Subject: Stockpot with a tap, 300 a year

We fit out hotel and restaurant kitchens and need a large copper stockpot with a lid and a draw-off tap near its base. Bones and vegetables simmer in it for up to twelve hours. The cooks want to draw clear stock from under the fat without tipping the pot.

It should hold at least 28 litres to the brim and weigh no more than 14 kg empty. It is stored standing on its base with the lid on, in a bay 550 mm wide, 650 mm deep and 400 mm high. On the range its wall may stand up to 120 mm behind the front edge, and the stock must still fall clear of that edge into a bucket. A full pot should give at least 8 litres a minute and leave no more than 4 litres undrawn. Nothing bigger than 5 mm may reach the tap.

Two people lift it full, but one side sometimes takes the whole weight. Leave 35 mm behind every grip for a hand in a cloth. The tap should turn with 40 N at most, even washed free of grease, and stay where it is put. Someone will lean on its handle, so allow for 150 N downward. A cold lid must go on and off a boiling pot freely. Turned over, the lid should serve as a shallow pan of 3.5 litres.

No lead may touch the food. The pot is never heated dry. Kitchen staff must be able to take the tap apart for washing with one ordinary spanner, and put it back without adjusting anything. It should stay tight for five years without new parts.

A coppersmith's shop will make it. They have no press tools larger than a hand, and one fitter finishes each pot.

## Design

**A full pot, and a hand on the tap**

Two loads govern. Filled to the brim, the pot weighs about 44 kg, so one handle may see 430 N. The other is the 150 N on the tap. The tap stands well out from a thin wall, so its leverage matters more than its size.

**Proportions set by the shelf and the dregs**

A 300 mm pot would need 407 mm of depth for 28 litres, which is too tall for the bay. A 400 mm pot is low enough, but with the outlet at the same height it leaves 4.4 litres undrawn. I choose 346 mm outside and a rim 344 mm up. That holds π × 171² × 342 mm³ = 31.4 litres, and the lid brings the height to 350 mm.

The wall is 2 mm copper, tinned inside because acid stock attacks bare copper. The pot alone weighs 8.3 kg. At 3 mm it would weigh 12.4 kg and break the mass limit once lid, handles and tap are added.

**How low and how far out the tap can sit**

The outlet's axis is 48 mm above the base. The swelling round the outlet reaches 30 mm below the axis and the pot's corner takes the lowest 10 mm, so 8 mm of plain wall is left between them. The tap's lowest points are 10 mm above the base, so the pot stands flat on a shelf. The port's lower end lies 36 mm above the inside floor, which leaves 3.3 litres.

The plug's axis is 108 mm from the wall and the spout's mouth 53 mm further out. The near side of the stream falls 153 mm from the wall. With the plug at 60 mm the stream would land on the range. At 80 mm it would just clear, but the 68 mm lever would pass 12 mm from hot copper. Now it passes at 40 mm.

**A tap with nothing soft in it**

A bought ball valve turns easily, but stock lodges round its ball and its soft seats are parts to replace. A screw-down tap has a washer and packing. I use a taper plug: one cone turning in a matching seat, lapped together and smeared with food grease. Body and plug are both phosphor bronze, free of lead, so they grow alike when hot.

The port is a slot 8 x 20 mm, 146 mm² in area. With 296 mm of stock above it, flow is about 0.6 × 146 mm² × 2.4 m/s, or 12.6 litres a minute. A quarter turn shuts it, with about 4 mm of solid cone between the edges of port and waterway.

The taper is 1:7 on the diameter. At 1:4 the cone's lower end would be 9.6 mm across, less than the 10 mm shank below it. At 1:15 the dry lever force would pass 60 N.

**Drawing the cone in without adjustment**

A nut tightened straight on to the barrel would need setting after every wash. Here the nut locks against the end of the plug's shank, so it has one position. It holds a wave spring of 16 N/mm compressed by 2.5 mm, which pulls the cone in with 40 N. A keyed washer turns with the plug and takes the rubbing on the barrel.

Allowing 4 N for weight, the cone's faces press with 44 / sin 4.09° = 617 N. At a friction of 0.3 and a mean radius of 9.6 mm that asks 30 N at 60 mm, and the washer adds 2 N. Greased, it is about half. The same friction holds any setting, so there is no return spring.

**A lever kept toward the pot**

With the lever out over the spout, a lean of 150 N would tip an empty pot, as 150 N × 178 mm beyond the base's edge exceeds 122 N × 163 mm. So a lug on the barrel stands in a notch in the plug's bead and leaves the lever a quarter turn, 45° to either side of pointing at the pot. It is shut to the right and open to the left, and the port lies at 45° to the lever to suit. OPEN and SHUT are punched into the lever's top, each with an arrow. The plug goes home only with the lug in its notch, and the pair is lapped to and fro between the stops.

A hand on the lever's screw would still tip the pot, at 150 N × 118 mm. So the lever's end carries a 12 mm post, which stands 10 mm above the screw's head and takes the hand.

The lever's seat on the stem is a square with one corner cut off by a fifth flat. On a plain square the lever could go on a quarter turn out and read shut with boiling stock running.

**Hanging the tap on thin copper**

On a full pot a hand may still slip from the post to the screw, where 150 N acts 108 mm from the wall: 16 N m. I estimate 58 to 77 MPa in the wall round the outlet. With the lever over the spout it would be 25 N m and 90 to 120 MPa. Copper hard from spinning yields at about 180 MPa, annealed copper at about 70. Brazing would anneal it, so every joint here is tin-silver soft solder. A 1.5 mm wall would see about 1.8 times the stress, up to 139 MPa, which is too close for an estimate.

The outlet is a conical copper pipe put through from inside. Its flare lies in a collar drawn out of the wall and cannot pull through. The tap's 30.9 mm spigot enters a 31 mm socket, which leaves 0.05 mm a side for solder.

**Keeping bones back**

A strainer fixed over the outlet could not be washed behind. I use a loose grating of 1 mm tinned copper that slides down two soldered rails and hangs on them by lugs. Its 61 holes of 4 mm give 766 mm², five times the port. A bent ear with a 20 mm hole takes a finger or a hook.

**Grips, and a lid that is also a pan**

Each pot handle is a cast bronze loop on two feet, with four 5 mm copper rivets. At its 10.5 mm section the overhang gives 215 N × 34 mm / 114 mm³ = 64 MPa, about half of what the bronze yields at. The rivets are pulled with 430 N × 48 mm / 13.5 mm = 1529 N. If the two inner ones took it all they would see 36 MPa, half of what soft copper yields at.

The lid is 1.5 mm copper with a 44 mm skirt, and turned over it holds 4.0 litres. Its handles droop toward the skirt's edge, so they stand up when it is a pan. Its rivets are flush inside to pass the rim. Play is 1.5 mm on the diameter, and a boiling pot under a cold lid takes 346 × 17e-6 × 80 = 0.5 mm of it.

**Work for one shop at 300 a year**

Pot and lid are spun, which needs no large press and gives one thickness with generous corners. Only the collar and the pipe need a small punch and die. Handles are investment cast, since their curves would take too long by hand. The tap body is sand cast round one core, then bored. Plug, washer and spacer are turned from bar, and the lever is milled from thick bar in one piece with its post. Grating and rails are laser cut and bent. Rivets, M8 screw, square M8 nut and wave spring are bought.

**Order of assembly**

Clamp the handles to the pot, ream foot and wall together, rivet, then tin the inside over the rivet heads. Draw the collar, pass the pipe through and solder it. Solder in the rails, then the tap body with its plug out. Drop in the greased plug and add washer, spring and nut from below. Fit lever, spacer and screw. Slide in the grating. Rivet the lid's handles, size the lid on its own pot, tin it and put it on.

**Check against the brief**

- Capacity: met, 31.4 litres against 28.
- Empty mass: met, about 12.4 kg against 14 (pot 8.3, lid 1.9, the rest 2.2).
- Storage: met, in a bay 550 mm wide, 650 deep and 400 high. It is 350 mm high, 476 mm across the lid's handles, and 584 mm deep with those handles turned to the back.
- Stream clear of the range: met, 153 mm from the wall against 120.
- Flow: about 12.6 litres a minute against 8, to be tested.
- Stock left: met, 3.3 litres against 4, the last of it drawn slowly.
- Pieces over 5 mm: met, with 4 mm holes and less than 3 mm behind the seated grating.
- Full weight on one handle: loop and rivets have margin by calculation; the wall round the feet is to be tested.
- Room behind grips: met, 40 mm on the pot and 50 mm on the lid against 35. The pot's handles are riveted 183 mm up, which leaves 35.5 mm under the lid's handles for a hand however the lid lies. At 213 mm only 5.5 mm would be left, and the lid would have to be turned aside before lifting.
- Tap force: 32 N dry by calculation, against 40 N. The first turn after twelve hours' simmering, when a hot cone may grip harder, is still to be measured. It stays where it is put.
- 150 N on the tap: to be tested at the collar. An empty pot stays standing by calculation. With the lever against either stop, the near edge of its post lies 84 mm beyond the base's edge, and 150 N × 84 mm is less than 100 N × 139 mm, even with the lid off and the 0.9 kg of tap and pipe drawing the pot's balance 24 mm forward. A hand that slips from the post to the screw would still tip it, at 150 N × 118 mm. That stays open: the plug must come at least 26 mm nearer the pot. The stream would still clear the range, at 127 mm, but the lever would pass 14 mm from hot copper and must be redrawn.
- Cold lid on a boiling pot: met, 1.0 mm of play left. Cold, the lid sits rather loosely.
- Lid as a pan: met, 4.0 litres against 3.5.
- No lead in the food: met. Lever and keyed washer are leaded brass, and the bought nut may be, all outside the waterway.
- Washing: met, one 13 mm spanner and no adjustment. The cone grips its seat and may need a push from below.
- Five years tight: to be tested. The plug can sink 2.5 mm, but after 2 mm the spring pulls with only 8 N and wants a shim. That would be a new part, so if the test shows such wear within five years, the spring must be made longer and softer.
- Making: not yet shown. The tool that closes the collar must prove no larger than a hand, and one fitter's work on a pot has to be timed.

Other trade-offs remain. The solder melts at 221 °C, so one dry heating ruins the pot. The tool that closes the collar on the pipe is still to be designed; until then flare and solder hold it. The pipe's lip is only 0.75 mm thick. Plugs, lids and pot handles are fitted to their own mates and don't interchange.

Release of the model that follows waits for the tap to be moved in, for a lean of 150 N on the lever of an empty pot, lid off, and for the tests of the wall round the outlet and round the pot handles' feet.

design.py (build123d, millimetres) builds the pieces and their assembly, and ends with product, the parts list, where each made piece names the folder of its shop programs. Its other words: bodies: what moves as one, the first standing still; joins: how the copies of a body hold; joints: a tree, each at 0 in the pose drawn; holds_by: the pair that keeps a setting, or hand, or load; loose: taken away before the rest moves; springs: their two ends; order: each copy with the way it comes from, and how far; show: about six seconds of the product at work; set: formed after fitting; comes_out: pulls right out; carries: the load of its use; yearly: how many are made in a year; spec: the ratings, loads, sizes and flows of such a product; tolerances: datums, sizes and fits that matter, by piece.

FILE: design.py
"""Copper stockpot with a cap lid, riveted cast handles and a taper plug tap."""

from bisect import bisect
from itertools import accumulate, pairwise
from math import acos, cos, degrees, radians, sin, sqrt, tan

from build123d import *


def rise(radius, inset):
    """How far into a rounded corner an edge reaches that stands off the wall by inset."""
    return sqrt(radius**2 - (radius - inset) ** 2)


# Pot and lid: spun copper, tinned inside
HEIGHT, POT_R, POT_CORNER = 350, 173, 10
LID_SKIRT, LID_CORNER, LID_TURN = 44, 9, 5
POT_T, LID_T, LID_PLAY = 2, 1.5, 0.75  # each lid is sized to this play on its own pot, once both are riveted
LID_R, BORE_R = POT_R + LID_PLAY + LID_T, POT_R - POT_T
POT_H = HEIGHT - LID_CORNER + rise(LID_CORNER - LID_T, LID_PLAY)  # the rim carries the lid's shoulder

# Handles. A foot is a heel and two riveted lobes: (degrees round the pot, above the rivets, diameter).
# The loop runs from the heel to the middle of the grip: (degrees round the pot, off the wall, above the rivets, diameter).
POT_HANDLE_Z, POT_FOOT_T, POT_WAIST = 183, 6, 15
POT_FOOT = [(15.7, 5, 18), (20.5, 0, 27), (31.3, 0, 22.5)]
POT_LOOP = [(15.6, -8, 3, 25), (14.2, 8, 9, 19), (13.6, 12, 22, 10.5), (15.3, 16, 39, 10.5), (16.6, 32, 58, 12), (13, 44, 71, 14), (6.5, 47, 75, 15.5), (0, 48, 75, 16)]
LID_HANDLE_Z, LID_FOOT_T, LID_WAIST = 328, 4, 13
LID_FOOT = [(10.3, -3, 12), (13.3, 0, 22), (21, 0, 18)]
LID_LOOP = [(10.2, -7, 2, 18), (9.4, 4, -6, 12), (9.6, 14, -14, 8.5), (11, 29, -19, 8.5), (10.5, 44, -21, 9), (6, 55, -21, 11.5), (0, 57, -20, 12.5)]
FOOT_EDGE, WAIST_FILLET = 1.5, 4
POT_RIVET, LID_RIVET, RIVET_PLAY, RIVET_BITE = 5, 4, 0.2, 0.03  # shanks, and how far the heads bed into the round wall
LID_SINK = 6.2  # the lid's rivets are flush inside, so that the skirt passes the rim

# Outlet: a conical pipe whose flare lies in the wall's collar. Reaches are from the pot's axis.
OUTLET_Z, PIPE_D, PIPE_CONE, PIPE_REACH, TAP_REACH = 48, 32.5, 4, 236, 281
COLLAR_REACH, COLLAR_BLEND = 179, 9
PIPE_T, FLARE_REACH, FLARE_R, FLARE_ANGLE, FLARE_RUN = 2, 178, 6, 55, 0.5
SOCKET_D, SOCKET_L, SOLDER_GAP = 31, 15, 0.05  # the socket is no narrower than the bore of the 35 x 2 tube
JOINT_Y, SPIGOT_D = TAP_REACH - PIPE_REACH, SOCKET_D - 2 * SOLDER_GAP

# Tap body: heights are from the outlet's axis
BARREL_TOP, BARREL_SHOULDER, BARREL_BOTTOM = 33, 28, -23
BARREL_LIP_D, BARREL_D, BARREL_FOOT_D = 25, 32.5, 26
BARREL_LINES, LINE_DEPTH = (-17, 0, 21), 0.4
SPOUT_START, SPOUT_BEND, SPOUT_D, MOUTH_EDGE = 15, 38, 24, 2
INLET_BORE, SPOUT_BORE, WAY_W, WAY_H = 22, 16, 11, 20  # the waterway, oval at the seat

# Plug and its fittings
PLUG_D, NECK_LINE, BEAD_D, BEAD_Z, BEAD_H, BEAD_EDGE = 23, 35, 31, 37, 3.5, 1.2
# The stop: a lug on the barrel, toward the pot, stands in a notch of the plug's bead. Turn, arc and play are in degrees.
TAP_TURN, STOP_ARC, STOP_PLAY, STOP_IN, STOP_TOP, NOTCH_IN = 90, 40, 1, 12.3, 40, 11.8
TAPER, TAKE_UP = 1 / 7, 2.5  # one cone for plug and seat, lapped together, with room for the plug to sink
PORT_W, PORT_H, STEM_D, SQUARE, SQUARE_H = 8, 20, 16, 12, 5.5
THREAD, PITCH, TAIL_END, TAIL_CHAMFER = 8, 1.25, -38, 0.8  # ISO M8 at both ends
TAP_DRILL, TAP_DEPTH, DRILL_DEPTH, RELIEF_D, RELIEF_W = 6.8, 16, 20, 6.2, 2
SHANK_D, SHANK_AF = 10, 8.2  # a plain shank with two flats drives the keyed washer, and the nut locks on its end
WASHER_D, WASHER_HUB_D, WASHER_T, WASHER_STEP = 23, 20, 3.5, 2
WASHER_PLAY, WASHER_CORNER, POCKET_D, SQUARE_PLAY, SPACER_BORE = 0.1, 1.1, 14, 0.1, 8.5
LEVER_Z, LEVER_T, LEVER_REACH, LEVER_EYE, LEVER_W, LEVER_NECK = 52.5, 6, 68, 20, 16, 22
LEVER_CORNER, LEVER_EDGE = 3, 1
POST_D, POST_H = 12, 18  # it stands higher than the lever's screw, so that it takes a leaning hand
SPACER_D, SPACER_H, BREAK = 20, 2.5, 0.5
SCREW_L, FLATS, HEAD_H, NUT_H, NUT_TURN = 16, 13, 5.3, 6.5, 55  # ISO 4017 M8 x 16 and DIN 557 M8
# The wave spring in the washer's pocket draws the cone in with 40 N, and follows it as it wears: 16 N at the lever greased, 32 N dry
WAVE_D, WAVE_BORE, WAVE_FREE, WAVE_FITTED, WAVE_RATE = 13.5, 10.5, 5, 2.5, 16
CONE_END, PLUG_TOP = BARREL_BOTTOM + TAKE_UP, LEVER_Z + SQUARE_H
SHANK_END = BARREL_BOTTOM - WASHER_STEP - WAVE_FITTED
RUN_OUT_D, RUN_OUT_Z = 16.5, CONE_END + 0.5  # the seat ends above the cone's end, so that wear leaves no ledge

# Grating over the outlet: a flat spine with a lifting ear, and two rolled wings whose lugs hang on the rails
STRIP_T, GRATING_Z, GRATING_W, GRATING_H, GRATING_PLAY = 1, 12, 88, 78, 0.3
SPINE_W, WING_R, LUG_W, GRATING_LEAD, GRATING_CORNER = 32, 100, 7, 8, 1.5
EAR_W, EAR_RISE, EAR_BEND, EAR_REACH, FINGER_D = 28, 6, 2, 18, 20
HOLE_D, HOLE_PITCH, HOLE_RINGS = 4, 6.5, 4
WING_Y = sqrt((BORE_R - GRATING_PLAY - WING_R) ** 2 - (SPINE_W / 2) ** 2)

# Rails: joggled strips, whose lips run on at both ends as flared horns that catch the grating
RAIL_L, RAIL_FOOT, RAIL_RAMP, RAIL_LIP, RAIL_BEND, RAIL_SPAN = 64, 8, 2.5, 8, 45, 104
HORN_W, HORN_ROOT, HORN_L, HORN_BEND = 7, 2, 8, 30
RAIL_ANGLE, LUG_Z = degrees(RAIL_SPAN / 2 / BORE_R), OUTLET_Z + RAIL_L / 2 - GRATING_Z

UP = (Align.CENTER, Align.CENTER, Align.MIN)
DOWN = (Align.CENTER, Align.CENTER, Align.MAX)


def radial(angle, radius, z=0):
    """A plane on a round wall, facing outward, with its y upward."""
    out = Vector(cos(radians(angle)), sin(radians(angle)))
    return Plane(out * radius + Vector(0, 0, z), x_dir=(-out.Y, out.X, 0), z_dir=out)


def rivet_angles(foot, sides=(0, 180)):
    return [side + way * angle for side in sides for way in (1, -1) for angle, *_ in foot[1:]]


def turned(points, arc=360):
    """A body of revolution about z, from (radius, z) corners; a shorter arc starts at y."""
    with BuildPart() as body:
        with BuildSketch(Plane.YZ):
            Polygon(*points, align=None)
        revolve(axis=Axis.Z, revolution_arc=arc)
    return body.part


def pipe_r(reach):
    return PIPE_D / 2 + (PIPE_REACH - reach) * tan(radians(PIPE_CONE))


def flare(off, reach, run):
    """Five points (radius, reach) at a distance off from the pipe's outside: its cone, the arc of its flare, and a run past it."""
    cone, turn = radians(PIPE_CONE), radians(FLARE_ANGLE)
    centre = Vector(pipe_r(FLARE_REACH), FLARE_REACH) + Vector(cos(cone), sin(cone)) * FLARE_R
    arc = [centre - Vector(cos(a), sin(a)) * (FLARE_R - off) for a in (cone, (cone + turn) / 2, turn)]
    return [Vector(pipe_r(reach) + off / cos(cone), reach), *arc, arc[2] + Vector(sin(turn), -cos(turn)) * run]


def pot_form(inset, collar):
    """All that lies within the pot's outside (inset 0) or within its inside (inset POT_T)."""
    with BuildPart() as form:
        with Locations((0, 0, inset)):
            Cylinder(POT_R - inset, POT_H, align=UP, rotation=(0, 0, 90))
        fillet(form.edges().sort_by(Axis.Z)[0], POT_CORNER - inset)
        if collar:
            rim, *arc, root = flare(SOLDER_GAP + POT_T - inset, COLLAR_REACH + inset, 18)
            with BuildSketch(Plane((0, 0, OUTLET_Z), x_dir=(0, 0, 1), z_dir=(1, 0, 0))):
                with BuildLine():
                    ThreePointArc(*arc)
                    Polyline(arc[2], root, (0, root.Y), (0, rim.Y), rim, arc[0])
                make_face()
            revolve(axis=Axis((0, 0, OUTLET_Z), (0, 1, 0)))
            fillet(form.edges(Select.NEW), COLLAR_BLEND + inset)
    return form.part


def make_pot(collar=True):
    with BuildPart() as pot:
        add(pot_form(0, collar))
        add(pot_form(POT_T, collar), mode=Mode.SUBTRACT)
        with Locations(*[radial(a, POT_R, POT_HANDLE_Z) for a in rivet_angles(POT_FOOT)]):
            Cylinder((POT_RIVET + RIVET_PLAY) / 2, 4 * POT_T, mode=Mode.SUBTRACT)
    return pot.part


def make_lid():
    """Top down, as it is spun."""
    with BuildPart() as lid:
        Cylinder(LID_R, LID_SKIRT, align=UP)
        fillet(lid.edges().sort_by(Axis.Z)[0], LID_CORNER)
        offset(amount=-LID_T, openings=lid.faces().sort_by(Axis.Z)[-1])
        with Locations(*[radial(a, LID_R - 2 * LID_T, HEIGHT - LID_HANDLE_Z) * Rot(180, 0, 0) for a in rivet_angles(LID_FOOT)]):
            CounterSinkHole((LID_RIVET + RIVET_PLAY) / 2, LID_SINK / 2 + LID_T, 3 * LID_T, 90)
    return lid.part


def loop_sections(wall_r, loop, count=61):
    """Evenly spaced planes and diameters from heel to heel, with the corners between the rows rounded off."""
    rows = [(-angle, *rest) for angle, *rest in loop[:-1]] + loop[::-1]
    for _ in range(6):
        rows = [rows[0], *([u + (v - u) * k for u, v in zip(a, b)] for a, b in pairwise(rows) for k in (0.25, 0.75)), rows[-1]]
    points = [radial(angle, wall_r + off, z).origin for angle, off, z, _ in rows]
    run = [0, *accumulate((b - a).length for a, b in pairwise(points))]
    seam = Vector(0, 0, 1)
    for k in range(count):
        i = bisect(run, run[-1] * (k + 0.2) / (count - 0.6))
        way = points[i + 1] - points[i - 1]
        seam = way.cross(seam).cross(way).normalized()
        yield Plane(points[i], x_dir=seam, z_dir=way), rows[i][3]


def handle(wall_r, foot_t, foot, waist, loop, rivet_d):
    """A loop on two lobed feet; without rivet_d, undrilled as cast. The origin is on the pot's axis, level with the rivets."""
    middle = (foot[1][0] + foot[2][0]) / 2
    heel, inner, outer = centres = [Vector((wall_r + foot_t) * sin(radians(angle - middle)), z) for angle, z, _ in foot]
    heel_r, inner_r, _ = radii = [d / 2 for *_, d in foot]
    spread = degrees(acos((heel_r - inner_r) / (inner - heel).length))
    below, above = ((inner - heel).normalized().rotate(Axis.Z, a) for a in (-spread, spread))
    with BuildPart() as pad:
        with BuildSketch(radial(middle, wall_r + foot_t - FOOT_EDGE)) as outline:
            for centre, radius in zip(centres, radii):
                with Locations(centre):
                    Circle(radius)
            Polygon(heel + below * heel_r, inner + below * inner_r, inner + above * inner_r, heel + above * heel_r, align=None)
            Rectangle(outer.X - inner.X, waist)
            fillet(outline.vertices().filter_by(lambda v: abs(abs(v.Y) - waist / 2) < 0.001), WAIST_FILLET)
        extrude(amount=3 * foot_t, dir=(1, 0, 0), both=True)  # the edges run the way the die opens
        Cylinder(wall_r + foot_t, wall_r, rotation=(0, 0, 180), mode=Mode.INTERSECT)
        fillet(pad.faces().sort_by(Axis((0, 0, 0), radial(middle, 0).z_dir))[-1].edges(), FOOT_EDGE)
    with BuildPart() as casting:
        for plane, d in loop_sections(wall_r, loop):
            with BuildSketch(plane):
                Circle(d / 2)
        loft()
        add([pad.part, pad.part.mirror(Plane.XZ)])
        Cylinder(wall_r, wall_r, rotation=(0, 0, 180), mode=Mode.SUBTRACT)
        if rivet_d:
            with Locations(*[radial(a, wall_r + foot_t / 2) for a in rivet_angles(foot, [0])]):
                Cylinder((rivet_d + RIVET_PLAY) / 2, 2 * foot_t, mode=Mode.SUBTRACT)
    return casting.part


def make_pot_handle(rivet_d=POT_RIVET):
    return handle(POT_R, POT_FOOT_T, POT_FOOT, POT_WAIST, POT_LOOP, rivet_d)


def make_lid_handle(rivet_d=LID_RIVET):
    return handle(LID_R, LID_FOOT_T, LID_FOOT, LID_WAIST, LID_LOOP, rivet_d)


def rivet(d, grip, sink=None):
    """A DIN 660 round-head rivet as set: swollen to fill its hole, with a second dome or a tail that fills a countersink."""
    r, head_r, head_h = (d + RIVET_PLAY) / 2, 0.875 * d, 0.6 * d
    dome = (head_r**2 + head_h**2) / (2 * head_h)
    with BuildPart() as body:
        with BuildSketch(Plane.XZ):
            with BuildLine():
                RadiusArc((0, head_h), (head_r, 0), dome)
                if sink:
                    Polyline((head_r, 0), (r, 0), (r, sink / 2 - r - grip), (sink / 2, -grip), (0, -grip), (0, head_h))
                else:
                    Polyline((head_r, 0), (r, 0), (r, -grip), (head_r, -grip))
                    RadiusArc((head_r, -grip), (0, -grip - head_h), dome)
                    Line((0, -grip - head_h), (0, head_h))
            make_face()
        revolve(axis=Axis.Z)
    return body.part


def make_pot_rivet():
    return rivet(POT_RIVET, POT_T + POT_FOOT_T)


def make_lid_rivet():
    return rivet(LID_RIVET, LID_T + LID_FOOT_T, LID_SINK)


def make_outlet_pipe():
    """Along z from its small end; the flare's rim is trimmed square."""
    outer, inner = ([(p.X, PIPE_REACH - p.Y) for p in flare(off, PIPE_REACH, FLARE_RUN)] for off in (0, -PIPE_T))
    with BuildPart() as pipe:
        with BuildSketch(Plane.XZ):
            with BuildLine():
                Polyline(outer[1], outer[0], inner[0], inner[1])
                ThreePointArc(*inner[1:4])
                Polyline(inner[3], inner[4], (outer[4][0], inner[4][1]), outer[4], outer[3])
                ThreePointArc(*outer[1:4])
            make_face()
        revolve(axis=Axis.Z)
        Cylinder(SOCKET_D / 2, 2 * SOCKET_L, align=UP, mode=Mode.SUBTRACT)
    return pipe.part


def seat_r(z):
    return (PLUG_D - (BARREL_TOP - z) * TAPER) / 2


def barrel_r(z):
    return (BARREL_FOOT_D + (BARREL_D - BARREL_FOOT_D) * (z - BARREL_BOTTOM) / (BARREL_SHOULDER - BARREL_BOTTOM)) / 2


def incised(radius, z):
    """The three corners of a fine incised line at height z."""
    return [(radius, z - LINE_DEPTH), (radius - LINE_DEPTH, z), (radius, z + LINE_DEPTH)]


def across(y):
    """A plane across the waterway, y toward the pot from the plug's axis."""
    return Plane((0, y, 0), x_dir=(1, 0, 0), z_dir=(0, -1, 0))


def round_bend(angle):
    """A plane across the spout, so many degrees round its bend."""
    a = radians(angle)
    return Plane((0, -SPOUT_START - SPOUT_BEND * sin(a), SPOUT_BEND * (cos(a) - 1)), x_dir=(1, 0, 0), z_dir=(0, -cos(a), -sin(a)))


def duct(rows):
    """A smooth body through rows of (plane, width, height, fullness): 2 is an ellipse, 1 a diamond."""
    ways = [(cos(radians(a)), sin(radians(a))) for a in range(90, 450, 15)]
    with BuildPart() as body:
        for plane, w, h, n in rows:
            with BuildSketch(plane):
                with BuildLine():
                    Spline([Vector(w * c, h * s) / 2 / (abs(c) ** n + abs(s) ** n) ** (1 / n) for c, s in ways], periodic=True)
                make_face()
        loft()
    return body.part


BARREL_FLANK = [(BARREL_FOOT_D / 2, BARREL_BOTTOM), *[p for z in BARREL_LINES for p in incised(barrel_r(z), z)], (BARREL_D / 2, BARREL_SHOULDER)]
INLET = [(across(JOINT_Y), PIPE_D, PIPE_D, 2), (across(30), 29, 30.5, 1.8), (across(18), 26.5, 29.5, 1.5), (across(5), 25, 29, 1.3)]
SPOUT = [(across(-5), 26, 29, 1.3), (round_bend(0), 26, 28.5, 1.35), (round_bend(18), 25.5, 27.5, 1.55), (round_bend(36), 25, 26, 1.8),
         *[(round_bend(a), SPOUT_D, SPOUT_D, 2) for a in (54, 72, 90)]]
WATERWAY = [*[(across(y), INLET_BORE, INLET_BORE, 2) for y in (JOINT_Y + SOCKET_L, JOINT_Y)], (across(30), 17, 21, 2),
            *[(across(y), WAY_W, WAY_H, 2) for y in (12, 0, -12)], (round_bend(18), 14, 18, 2),
            *[(round_bend(a), SPOUT_BORE, SPOUT_BORE, 2) for a in (36, 54, 72, 90)]]


def make_tap_body():
    """The origin is where the plug's axis meets the waterway."""
    with BuildPart() as body:
        add(turned([(0, BARREL_BOTTOM), *BARREL_FLANK, (BARREL_LIP_D / 2, BARREL_TOP), (0, BARREL_TOP)]))
        add([duct(INLET), duct(SPOUT)])
        with BuildSketch(across(JOINT_Y)):
            Circle(SPIGOT_D / 2)
        extrude(amount=-SOCKET_L)
        chamfer(body.faces().sort_by(Axis.Y)[-1].edges(), BREAK)
        fillet(body.faces().sort_by(Axis.Z)[0].edges(), MOUTH_EDGE)
        add(duct(WATERWAY), mode=Mode.SUBTRACT)
        with Locations((0, 0, BARREL_BOTTOM)):
            Cone(seat_r(BARREL_BOTTOM), seat_r(BARREL_TOP), BARREL_TOP - BARREL_BOTTOM, align=UP, mode=Mode.SUBTRACT)
            Cylinder(RUN_OUT_D / 2, RUN_OUT_Z - BARREL_BOTTOM, align=UP, mode=Mode.SUBTRACT)
        lug = [(STOP_IN, BARREL_SHOULDER), (BEAD_D / 2, BARREL_SHOULDER), (BEAD_D / 2, STOP_TOP), (STOP_IN, STOP_TOP)]
        add(Rot(0, 0, -STOP_ARC / 2) * turned(lug, STOP_ARC))
    return body.part


def stem_flats(play=0):
    """Five flats at one distance from the axis: a square less one corner, so that the lever fits one way only."""
    half = (SQUARE + play) / 2
    cut = half * (sqrt(2) - 1)
    return [(-half, -half), (half, -half), (half, cut), (cut, half), (-half, half)]


def make_plug():
    """Shut: the port runs along x, and the lever half the tap's turn from it, toward the pot."""
    neck, tail = PLUG_D / 2, THREAD / 2
    notch_arc = TAP_TURN + STOP_ARC + 2 * STOP_PLAY
    notch = [(NOTCH_IN, BEAD_Z - 1), (BEAD_D, BEAD_Z - 1), (BEAD_D, BEAD_Z + BEAD_H + 1), (NOTCH_IN, BEAD_Z + BEAD_H + 1)]
    with BuildPart() as plug:
        add(turned([(0, TAIL_END), (tail - TAIL_CHAMFER, TAIL_END), (tail, TAIL_END + TAIL_CHAMFER), (tail, SHANK_END - RELIEF_W),
                    (RELIEF_D / 2, SHANK_END - RELIEF_W), (RELIEF_D / 2, SHANK_END), (SHANK_D / 2, SHANK_END), (SHANK_D / 2, CONE_END), (seat_r(CONE_END), CONE_END),
                    (neck, BARREL_TOP), *incised(neck, NECK_LINE), (neck, BEAD_Z), (BEAD_D / 2, BEAD_Z), (BEAD_D / 2, BEAD_Z + BEAD_H),
                    (STEM_D / 2, BEAD_Z + BEAD_H), (STEM_D / 2, PLUG_TOP), (0, PLUG_TOP)]))
        fillet(plug.edges().filter_by(GeomType.CIRCLE).group_by(SortBy.RADIUS)[-1], BEAD_EDGE)
        add(Rot(0, 0, -(TAP_TURN + notch_arc) / 2) * turned(notch, notch_arc), mode=Mode.SUBTRACT)
        with BuildSketch(Plane.XY.offset(LEVER_Z)):
            Circle(STEM_D)
            Polygon(*stem_flats(), rotation=TAP_TURN / 2, align=None, mode=Mode.SUBTRACT)
        extrude(amount=SQUARE_H, mode=Mode.SUBTRACT)
        with BuildSketch(Plane.XY.offset(SHANK_END)):
            Circle(SHANK_D)
            Rectangle(2 * SHANK_D, SHANK_AF, mode=Mode.SUBTRACT)
        extrude(amount=CONE_END - SHANK_END, mode=Mode.SUBTRACT)
        with BuildSketch(Plane.YZ):
            SlotOverall(PORT_H, PORT_W, rotation=90)
        extrude(amount=PLUG_D, both=True, mode=Mode.SUBTRACT)
        with Locations((0, 0, PLUG_TOP)):
            Hole(THREAD / 2, TAP_DEPTH)
            Hole(TAP_DRILL / 2, DRILL_DEPTH)
    return plug.part


def washer_hole():
    with BuildSketch() as hole:
        Circle(SHANK_D / 2 + WASHER_PLAY)
        Rectangle(2 * SHANK_D, SHANK_AF + 2 * WASHER_PLAY, mode=Mode.INTERSECT)
        fillet(hole.vertices().filter_by(lambda v: abs(v.Y) > SHANK_AF / 2), WASHER_CORNER)
    return hole.sketch


def make_keyed_washer():
    """Its two flats make it turn with the plug, so that the barrel's friction reaches neither spring nor nut."""
    with BuildPart() as washer:
        Cylinder(WASHER_D / 2, WASHER_STEP, align=DOWN)
        Cylinder(WASHER_HUB_D / 2, WASHER_T, align=DOWN)
        chamfer(washer.edges().sort_by(Axis.Z)[0], BREAK)
        with Locations((0, 0, -WASHER_STEP)):
            Cylinder(POCKET_D / 2, WASHER_T, align=DOWN, mode=Mode.SUBTRACT)
        extrude(washer_hole(), amount=-WASHER_STEP, mode=Mode.SUBTRACT)
    return washer.part

def lever_outline():
    eye = LEVER_EYE / 2
    side = [(-eye, eye), (eye / 2, eye), (LEVER_NECK, LEVER_W / 2), (LEVER_REACH, LEVER_W / 2)]
    with BuildSketch() as outline:
        Polygon(*[(x, -y) for x, y in side], *side[::-1], align=None)
        fillet(outline.vertices().filter_by(lambda v: -eye < v.X < LEVER_REACH), LEVER_EYE)
        fillet(outline.vertices().filter_by(lambda v: not -eye < v.X < LEVER_REACH), LEVER_CORNER)
    return outline.sketch


def make_lever():
    with BuildPart() as lever:
        extrude(lever_outline(), amount=LEVER_T)
        fillet(lever.edges().filter_by(Axis.Z, reverse=True), LEVER_EDGE)
        with BuildSketch():
            Polygon(*stem_flats(SQUARE_PLAY), align=None)
        extrude(amount=LEVER_T, mode=Mode.SUBTRACT)
        with Locations((LEVER_REACH - LEVER_W / 2, 0, LEVER_T)):
            Cylinder(POST_D / 2, POST_H, align=UP)
        fillet(lever.edges().sort_by(Axis.Z)[-1], LEVER_CORNER)
    return lever.part


def make_spacer():
    with BuildPart() as spacer:
        Cylinder(SPACER_D / 2, SPACER_H, align=UP)
        chamfer(spacer.edges().filter_by(GeomType.CIRCLE), BREAK)
        Hole(SPACER_BORE / 2)
    return spacer.part


def make_lever_screw():
    flat, corner, edge = FLATS / 2, 0.58 * FLATS, 0.8
    with BuildPart() as screw:
        with BuildSketch():
            RegularPolygon(flat, 6, major_radius=False)
        extrude(amount=HEAD_H)
        add(turned([(0, 0), (flat, 0), (corner, edge), (corner, HEAD_H - edge), (flat, HEAD_H), (0, HEAD_H)]), mode=Mode.INTERSECT)
        Cylinder(THREAD / 2, SCREW_L, align=DOWN)
        chamfer(screw.edges().sort_by(Axis.Z)[0], PITCH / 2)
    return screw.part


def make_tail_nut():
    """Square, with the corners of its outer face chamfered."""
    with BuildPart() as nut:
        Box(FLATS, FLATS, NUT_H, align=UP)
        Cone(FLATS / 2 + NUT_H / tan(radians(30)), FLATS / 2 - 0.2, NUT_H, align=UP, mode=Mode.INTERSECT)
        Hole(THREAD / 2)
    return nut.part


def make_wave_washer():
    with BuildPart() as washer:
        Cylinder(WAVE_D / 2, WAVE_FITTED, align=UP)
        Hole(WAVE_BORE / 2)
    return washer.part


def on_grating(run, z=0):
    """A plane in the middle of the grating's sheet, so far along it from its centre line."""
    flat, mid_r = max(-SPINE_W / 2, min(run, SPINE_W / 2)), WING_R - STRIP_T / 2
    return Plane(Pos(flat, -WING_Y) * radial(degrees((run - flat) / mid_r) - 90, mid_r, z).location)

def grating_outline(edge, lug):
    """The plate up to the ear's bend, from the half widths of its edge and its lugs."""
    side = [(edge, 0), (edge, LUG_Z), (lug, LUG_Z), (lug, GRATING_H), (EAR_W / 2, GRATING_H), (EAR_W / 2, GRATING_H + EAR_RISE)]
    with BuildSketch() as outline:
        Polygon(*side, *[(-x, y) for x, y in side[::-1]], align=None)
        fillet(outline.vertices().filter_by_position(Axis.Y, LUG_Z, GRATING_H), GRATING_CORNER)
        fillet(outline.vertices().group_by(Axis.Y)[0], GRATING_LEAD)
    return outline.sketch


def ear_outline(reach):
    """The ear from its bend, with the finger hole at reach."""
    with BuildSketch() as outline:
        Rectangle(EAR_W, reach, align=(Align.CENTER, Align.MIN))
        with Locations((0, reach)):
            Circle(EAR_W / 2)
            Circle(FINGER_D / 2, mode=Mode.SUBTRACT)
    return outline.sketch


def grating_rows():
    """The hexagon of holes over the outlet: (first x, height, number of holes) for each row."""
    counts = {row: 2 * HOLE_RINGS + 1 - abs(row) for row in range(-HOLE_RINGS, HOLE_RINGS + 1)}
    return [((1 - n) * HOLE_PITCH / 2, OUTLET_Z - GRATING_Z + row * HOLE_PITCH * sin(radians(60)), n) for row, n in counts.items()]


def make_grating():
    """The origin is on the pot's axis, level with its lower edge."""
    bend = Axis((0, EAR_BEND + STRIP_T - WING_R - WING_Y, GRATING_H + EAR_RISE), (-1, 0, 0))
    with BuildPart() as grating:
        with BuildSketch(), Locations((0, -WING_Y)):
            SlotCenterToCenter(SPINE_W, 2 * WING_R)
            SlotCenterToCenter(SPINE_W, 2 * (WING_R - STRIP_T), mode=Mode.SUBTRACT)
        extrude(amount=GRATING_H + EAR_RISE)
        with BuildSketch(radial(-90, 0)):
            add(grating_outline(on_grating(GRATING_W / 2).origin.X, on_grating(GRATING_W / 2 + LUG_W).origin.X))
        extrude(amount=POT_R, mode=Mode.INTERSECT)
        revolve(grating.faces().sort_by(Axis.Z)[-1], bend, 90)
        with BuildSketch(Plane(bend.position + (0, 0, EAR_BEND))):
            add(ear_outline(EAR_REACH))
        extrude(amount=STRIP_T)
        with Locations(*[on_grating(x + k * HOLE_PITCH, z) for x, z, n in grating_rows() for k in range(n)]):
            Cylinder(HOLE_D / 2, 4 * STRIP_T, mode=Mode.SUBTRACT)
    return grating.part


def make_grating_rail():
    """Along y, and alike at both ends, so that it serves left and right: the foot lies on z = 0, and the lip stands off over the grating's edge."""
    with BuildPart() as rail:
        with BuildSketch(Plane.XZ):
            with BuildLine():
                foot = Line((-RAIL_FOOT / 2, 0), (RAIL_FOOT / 2, 0))
                rising = JernArc(foot @ 1, foot % 1, 2 * STRIP_T, RAIL_BEND)
                ramp = PolarLine(rising @ 1, RAIL_RAMP, RAIL_BEND)
                falling = JernArc(ramp @ 1, ramp % 1, STRIP_T, -RAIL_BEND)
                tip = PolarLine(falling @ 1, RAIL_LIP, 0) @ 1
                offset(amount=STRIP_T, side=Side.LEFT)
            make_face()
        extrude(amount=RAIL_L / 2, both=True)
        with BuildSketch(Plane.YZ.offset(tip.X)):
            with BuildLine():
                root = PolarLine((RAIL_L / 2, tip.Y), HORN_ROOT, 0)
                flared = JernArc(root @ 1, root % 1, 2 * STRIP_T, HORN_BEND)
                PolarLine(flared @ 1, HORN_L, HORN_BEND)
                offset(amount=STRIP_T, side=Side.LEFT)
            make_face()
        mirror(extrude(amount=HORN_W, dir=(-1, 0, 0)), Plane.XZ)
    return rail.part


if __name__ == "__main__":
    pot_handle, lid_handle, rail = make_pot_handle(), make_lid_handle(), make_grating_rail()
    pot_rivet, lid_rivet = make_pot_rivet(), make_lid_rivet()
    lid, tap = Rot(0, 0, LID_TURN), Pos(0, -TAP_REACH, OUTLET_Z)
    rails = [radial(way * RAIL_ANGLE - 90, BORE_R - SOLDER_GAP, OUTLET_Z).location * Rot(0, 180, 90 - 90 * way) for way in (1, -1)]
    assembly = Compound(children=[
        Location() * make_pot(),  # Pot-1
        *[Pos(0, 0, POT_HANDLE_Z) * Rot(0, 0, a) * pot_handle for a in (0, 180)],  # Pot handle
        *[radial(a, POT_R + POT_FOOT_T - RIVET_BITE, POT_HANDLE_Z).location * pot_rivet for a in rivet_angles(POT_FOOT)],  # Pot rivet
        Pos(0, -PIPE_REACH, OUTLET_Z) * Rot(-90, 0, 0) * make_outlet_pipe(),  # Outlet pipe-1
        *[place * rail for place in rails],  # Grating rail
        Pos(0, 0, GRATING_Z) * make_grating(),  # Grating-1
        tap * make_tap_body(),  # Tap body-1
        tap * make_plug(),  # Plug-1
        tap * Pos(0, 0, BARREL_BOTTOM) * make_keyed_washer(),  # Keyed washer-1
        tap * Pos(0, 0, SHANK_END) * make_wave_washer(),  # Wave washer-1
        tap * Pos(0, 0, SHANK_END) * Rot(180, 0, -NUT_TURN) * make_tail_nut(),  # Tail nut-1
        tap * Pos(0, 0, LEVER_Z) * Rot(0, 0, TAP_TURN / 2) * make_lever(),  # Lever-1
        tap * Pos(0, 0, LEVER_Z + LEVER_T) * make_spacer(),  # Spacer-1
        tap * Pos(0, 0, LEVER_Z + LEVER_T + SPACER_H) * make_lever_screw(),  # Lever screw-1
        lid * Pos(0, 0, HEIGHT) * Rot(180, 0, 0) * make_lid(),  # Lid-1
        *[lid * Pos(0, 0, LID_HANDLE_Z) * Rot(0, 0, a) * lid_handle for a in (0, 180)],  # Lid handle
        *[lid * radial(a, LID_R + LID_FOOT_T, LID_HANDLE_Z).location * lid_rivet for a in rivet_angles(LID_FOOT)],  # Lid rivet
    ])


def put(copy, way, travel):
    return {"put": [copy], "from": list(way), "travel": travel}


def riveting(vessel, foot, turn=0):
    """The steps that offer both handles up to the pot or the lid and rivet them."""
    return [*[put(f"{vessel} handle-{k}", radial(a + turn, 0).z_dir, 40) for k, a in enumerate((0, 180), 1)],
            *[put(f"{vessel} rivet-{k}", radial(a + turn, 0).z_dir, 15) for k, a in enumerate(rivet_angles(foot), 1)]]


ABOVE, BELOW = (0, 0, 1), (0, 0, -1)
product = {
    "name": "Copper stockpot with tap",
    "yearly": 300,
    "pieces": {
        # Pot and lid are wiped with tin once riveted, which covers the rivets' inner ends, and are polished last
        "Pot": {"folder": "pot", "material": "copper", "finish": "polished copper", "inside": "tin", "set": True},  # its collar is closed round the pipe
        "Lid": {"folder": "lid", "material": "copper", "finish": "polished copper", "inside": "tin"},
        "Pot handle": {"folder": "pot_handle", "material": "phosphor bronze", "finish": "polished bronze"},
        "Lid handle": {"folder": "lid_handle", "material": "phosphor bronze", "finish": "polished bronze"},
        "Pot rivet": {"bought": "round-head copper rivet DIN 660 5x14", "material": "copper", "finish": "copper", "grams": 3.4, "set": True},
        "Lid rivet": {"bought": "round-head copper rivet DIN 660 4x8", "material": "copper", "finish": "copper", "grams": 1.2, "set": True},  # the surplus is dressed flush
        "Outlet pipe": {"folder": "outlet_pipe", "material": "copper", "finish": "polished copper", "inside": "tin"},
        "Grating rail": {"folder": "grating_rail", "material": "copper", "finish": "tin"},
        "Grating": {"folder": "grating", "material": "copper", "finish": "tin"},
        # Barrel and plug are of one bronze, free of lead and zinc, so that they grow alike when hot
        "Tap body": {"folder": "tap_body", "material": "phosphor bronze", "finish": "polished bronze"},
        "Plug": {"folder": "plug", "material": "phosphor bronze", "finish": "polished bronze"},
        "Keyed washer": {"folder": "keyed_washer", "material": "brass C360", "finish": "brass"},
        "Wave washer": {"bought": f"crest-to-crest wave spring {WAVE_D} x {WAVE_BORE}, free length {WAVE_FREE}, {WAVE_RATE} N/mm",
                        "material": "stainless spring steel 301", "finish": "stainless steel", "grams": 0.4},
        "Tail nut": {"bought": "square brass nut DIN 557 M8", "material": "brass", "finish": "brass",
                     "threads": [{"male": False, "d": THREAD, "pitch": PITCH, "from": [0, 0, 0], "to": [0, 0, NUT_H]}]},
        "Lever": {"folder": "lever", "material": "brass C360", "finish": "brass"},  # OPEN and SHUT are punched into its top, each with an arrow
        "Spacer": {"folder": "spacer", "material": "stainless steel 303", "finish": "stainless steel"},
        "Lever screw": {"bought": f"ISO4017 M8x{SCREW_L}", "material": "stainless steel 304", "finish": "stainless steel"},
    },
    "bodies": {
        "pot": ["Pot-1"],
        "plug": ["Plug-1", "Keyed washer-1", "Wave washer-1", "Tail nut-1", "Lever-1", "Spacer-1", "Lever screw-1"],
        "lid": ["Lid-1", "Lid handle-1", "Lid handle-2", *[f"Lid rivet-{k}" for k in range(1, 9)]],
        "grating": ["Grating-1"],
    },
    "joins": [
        # All sweated with tin-silver soft solder, after tinning: the wall keeps the hardness of spinning, which it needs to carry the tap
        ["Outlet pipe-1", "Pot-1", "solder"],  # its flare, behind the closed collar, keeps it from pulling out
        ["Tap body-1", "Outlet pipe-1", "solder"],
        *[[f"Grating rail-{k}", "Pot-1", "solder"] for k in (1, 2)],
        *[[f"{vessel} rivet-{k}", f"{vessel}-1", "stake"] for vessel in ("Pot", "Lid") for k in range(1, 9)],  # riveted through the handles' feet
    ],
    # Each handle is clamped to its pot, and the four rivet holes are reamed through foot and wall at once
    "tolerances": {"together": [["Pot", "Pot handle"]]},
    "joints": [
        # The barrel's lug stops it at both ends: shut with the lever to the right of the pot's middle, open to the left. The cone's friction keeps any setting.
        {"name": "tap", "type": "hinge", "on": "pot", "moves": "plug", "at": [0, -TAP_REACH, OUTLET_Z], "axis": ABOVE, "range": [0, TAP_TURN], "holds_by": ["Plug-1", "Tap body-1"]},
        {"name": "lid", "type": "turn-slide", "on": "pot", "moves": "lid", "at": [0, 0, HEIGHT], "axis": ABOVE, "range": [0, 140], "loose": True},
        {"name": "grating", "type": "slide", "on": "pot", "moves": "grating", "at": [0, -BORE_R, OUTLET_Z], "axis": ABOVE, "range": [0, HEIGHT], "comes_out": True},
    ],
    # Between the nut on the plug and, through the keyed washer, the barrel
    "springs": [{"copy": "Wave washer-1", "from": ["plug", [0, -TAP_REACH, OUTLET_Z + SHANK_END]], "to": ["pot", [0, -TAP_REACH, OUTLET_Z + SHANK_END + WAVE_FITTED]]}],
    "order": [
        {"put": ["Pot-1"]},
        *riveting("Pot", POT_FOOT),
        put("Outlet pipe-1", (0, 1, 0), 80),
        *[put(f"Grating rail-{k}", (0, 1, 0), 30) for k in (1, 2)],
        put("Tap body-1", (0, -1, 0), 30),
        put("Plug-1", ABOVE, 80),  # the one lapped to this body, washed, and smeared with food grease
        put("Keyed washer-1", BELOW, 20), put("Wave washer-1", BELOW, 20),
        put("Tail nut-1", BELOW, 20),  # 2 N m against the shank's end, which sets the spring
        put("Lever-1", ABOVE, 15), put("Spacer-1", ABOVE, 15), put("Lever screw-1", ABOVE, 30),
        put("Grating-1", ABOVE, HEIGHT),
        {"group": "lid", "steps": [{"put": ["Lid-1"]}, *riveting("Lid", LID_FOOT, LID_TURN)]},
        put("@lid", ABOVE, 60),
    ],
    "show": [{"move": {"lid.slide": 120}, "seconds": 1.5}, {"move": {"lid.slide": 0}, "seconds": 1.5},
             {"move": {"tap": 90}, "seconds": 1.2}, {"move": {"tap": 90}, "seconds": 0.8}, {"move": {"tap": 0}, "seconds": 1.2}],
    "carries": [{"on": ["Pot-1"], "newtons": 310}],  # 31 litres of stock
    "spec": {
        "size": [None, None, HEIGHT],
        "loads": [
            {"on": "Pot handle-1", "newtons": 430, "way": ABOVE, "at": radial(0, POT_R + POT_LOOP[-1][1], POT_HANDLE_Z + POT_LOOP[-1][2]).origin},  # the full pot on one handle
            {"on": "Lid handle-1", "newtons": 65, "way": ABOVE, "at": radial(LID_TURN, LID_R + LID_LOOP[-1][1], LID_HANDLE_Z + LID_LOOP[-1][2]).origin},  # the lid, full as a pan
            {"on": "Lever-1", "newtons": 150, "way": BELOW, "at": radial(TAP_TURN / 2, LEVER_REACH - LEVER_W / 2, OUTLET_Z + LEVER_Z + LEVER_T + POST_H).origin + (0, -TAP_REACH, 0)},  # a hand leaning on the tap
            {"joint": "tap", "newtons": 35},
        ],
        "flows": [{"of": "water", "bar": 0.035, "in": [0, -FLARE_REACH, OUTLET_Z], "out": [0, -TAP_REACH - SPOUT_START - SPOUT_BEND, OUTLET_Z - SPOUT_BEND + 3],
                   "open": {"tap": 90}, "shut": {"tap": 0}, "bore": 7}],
    },
}
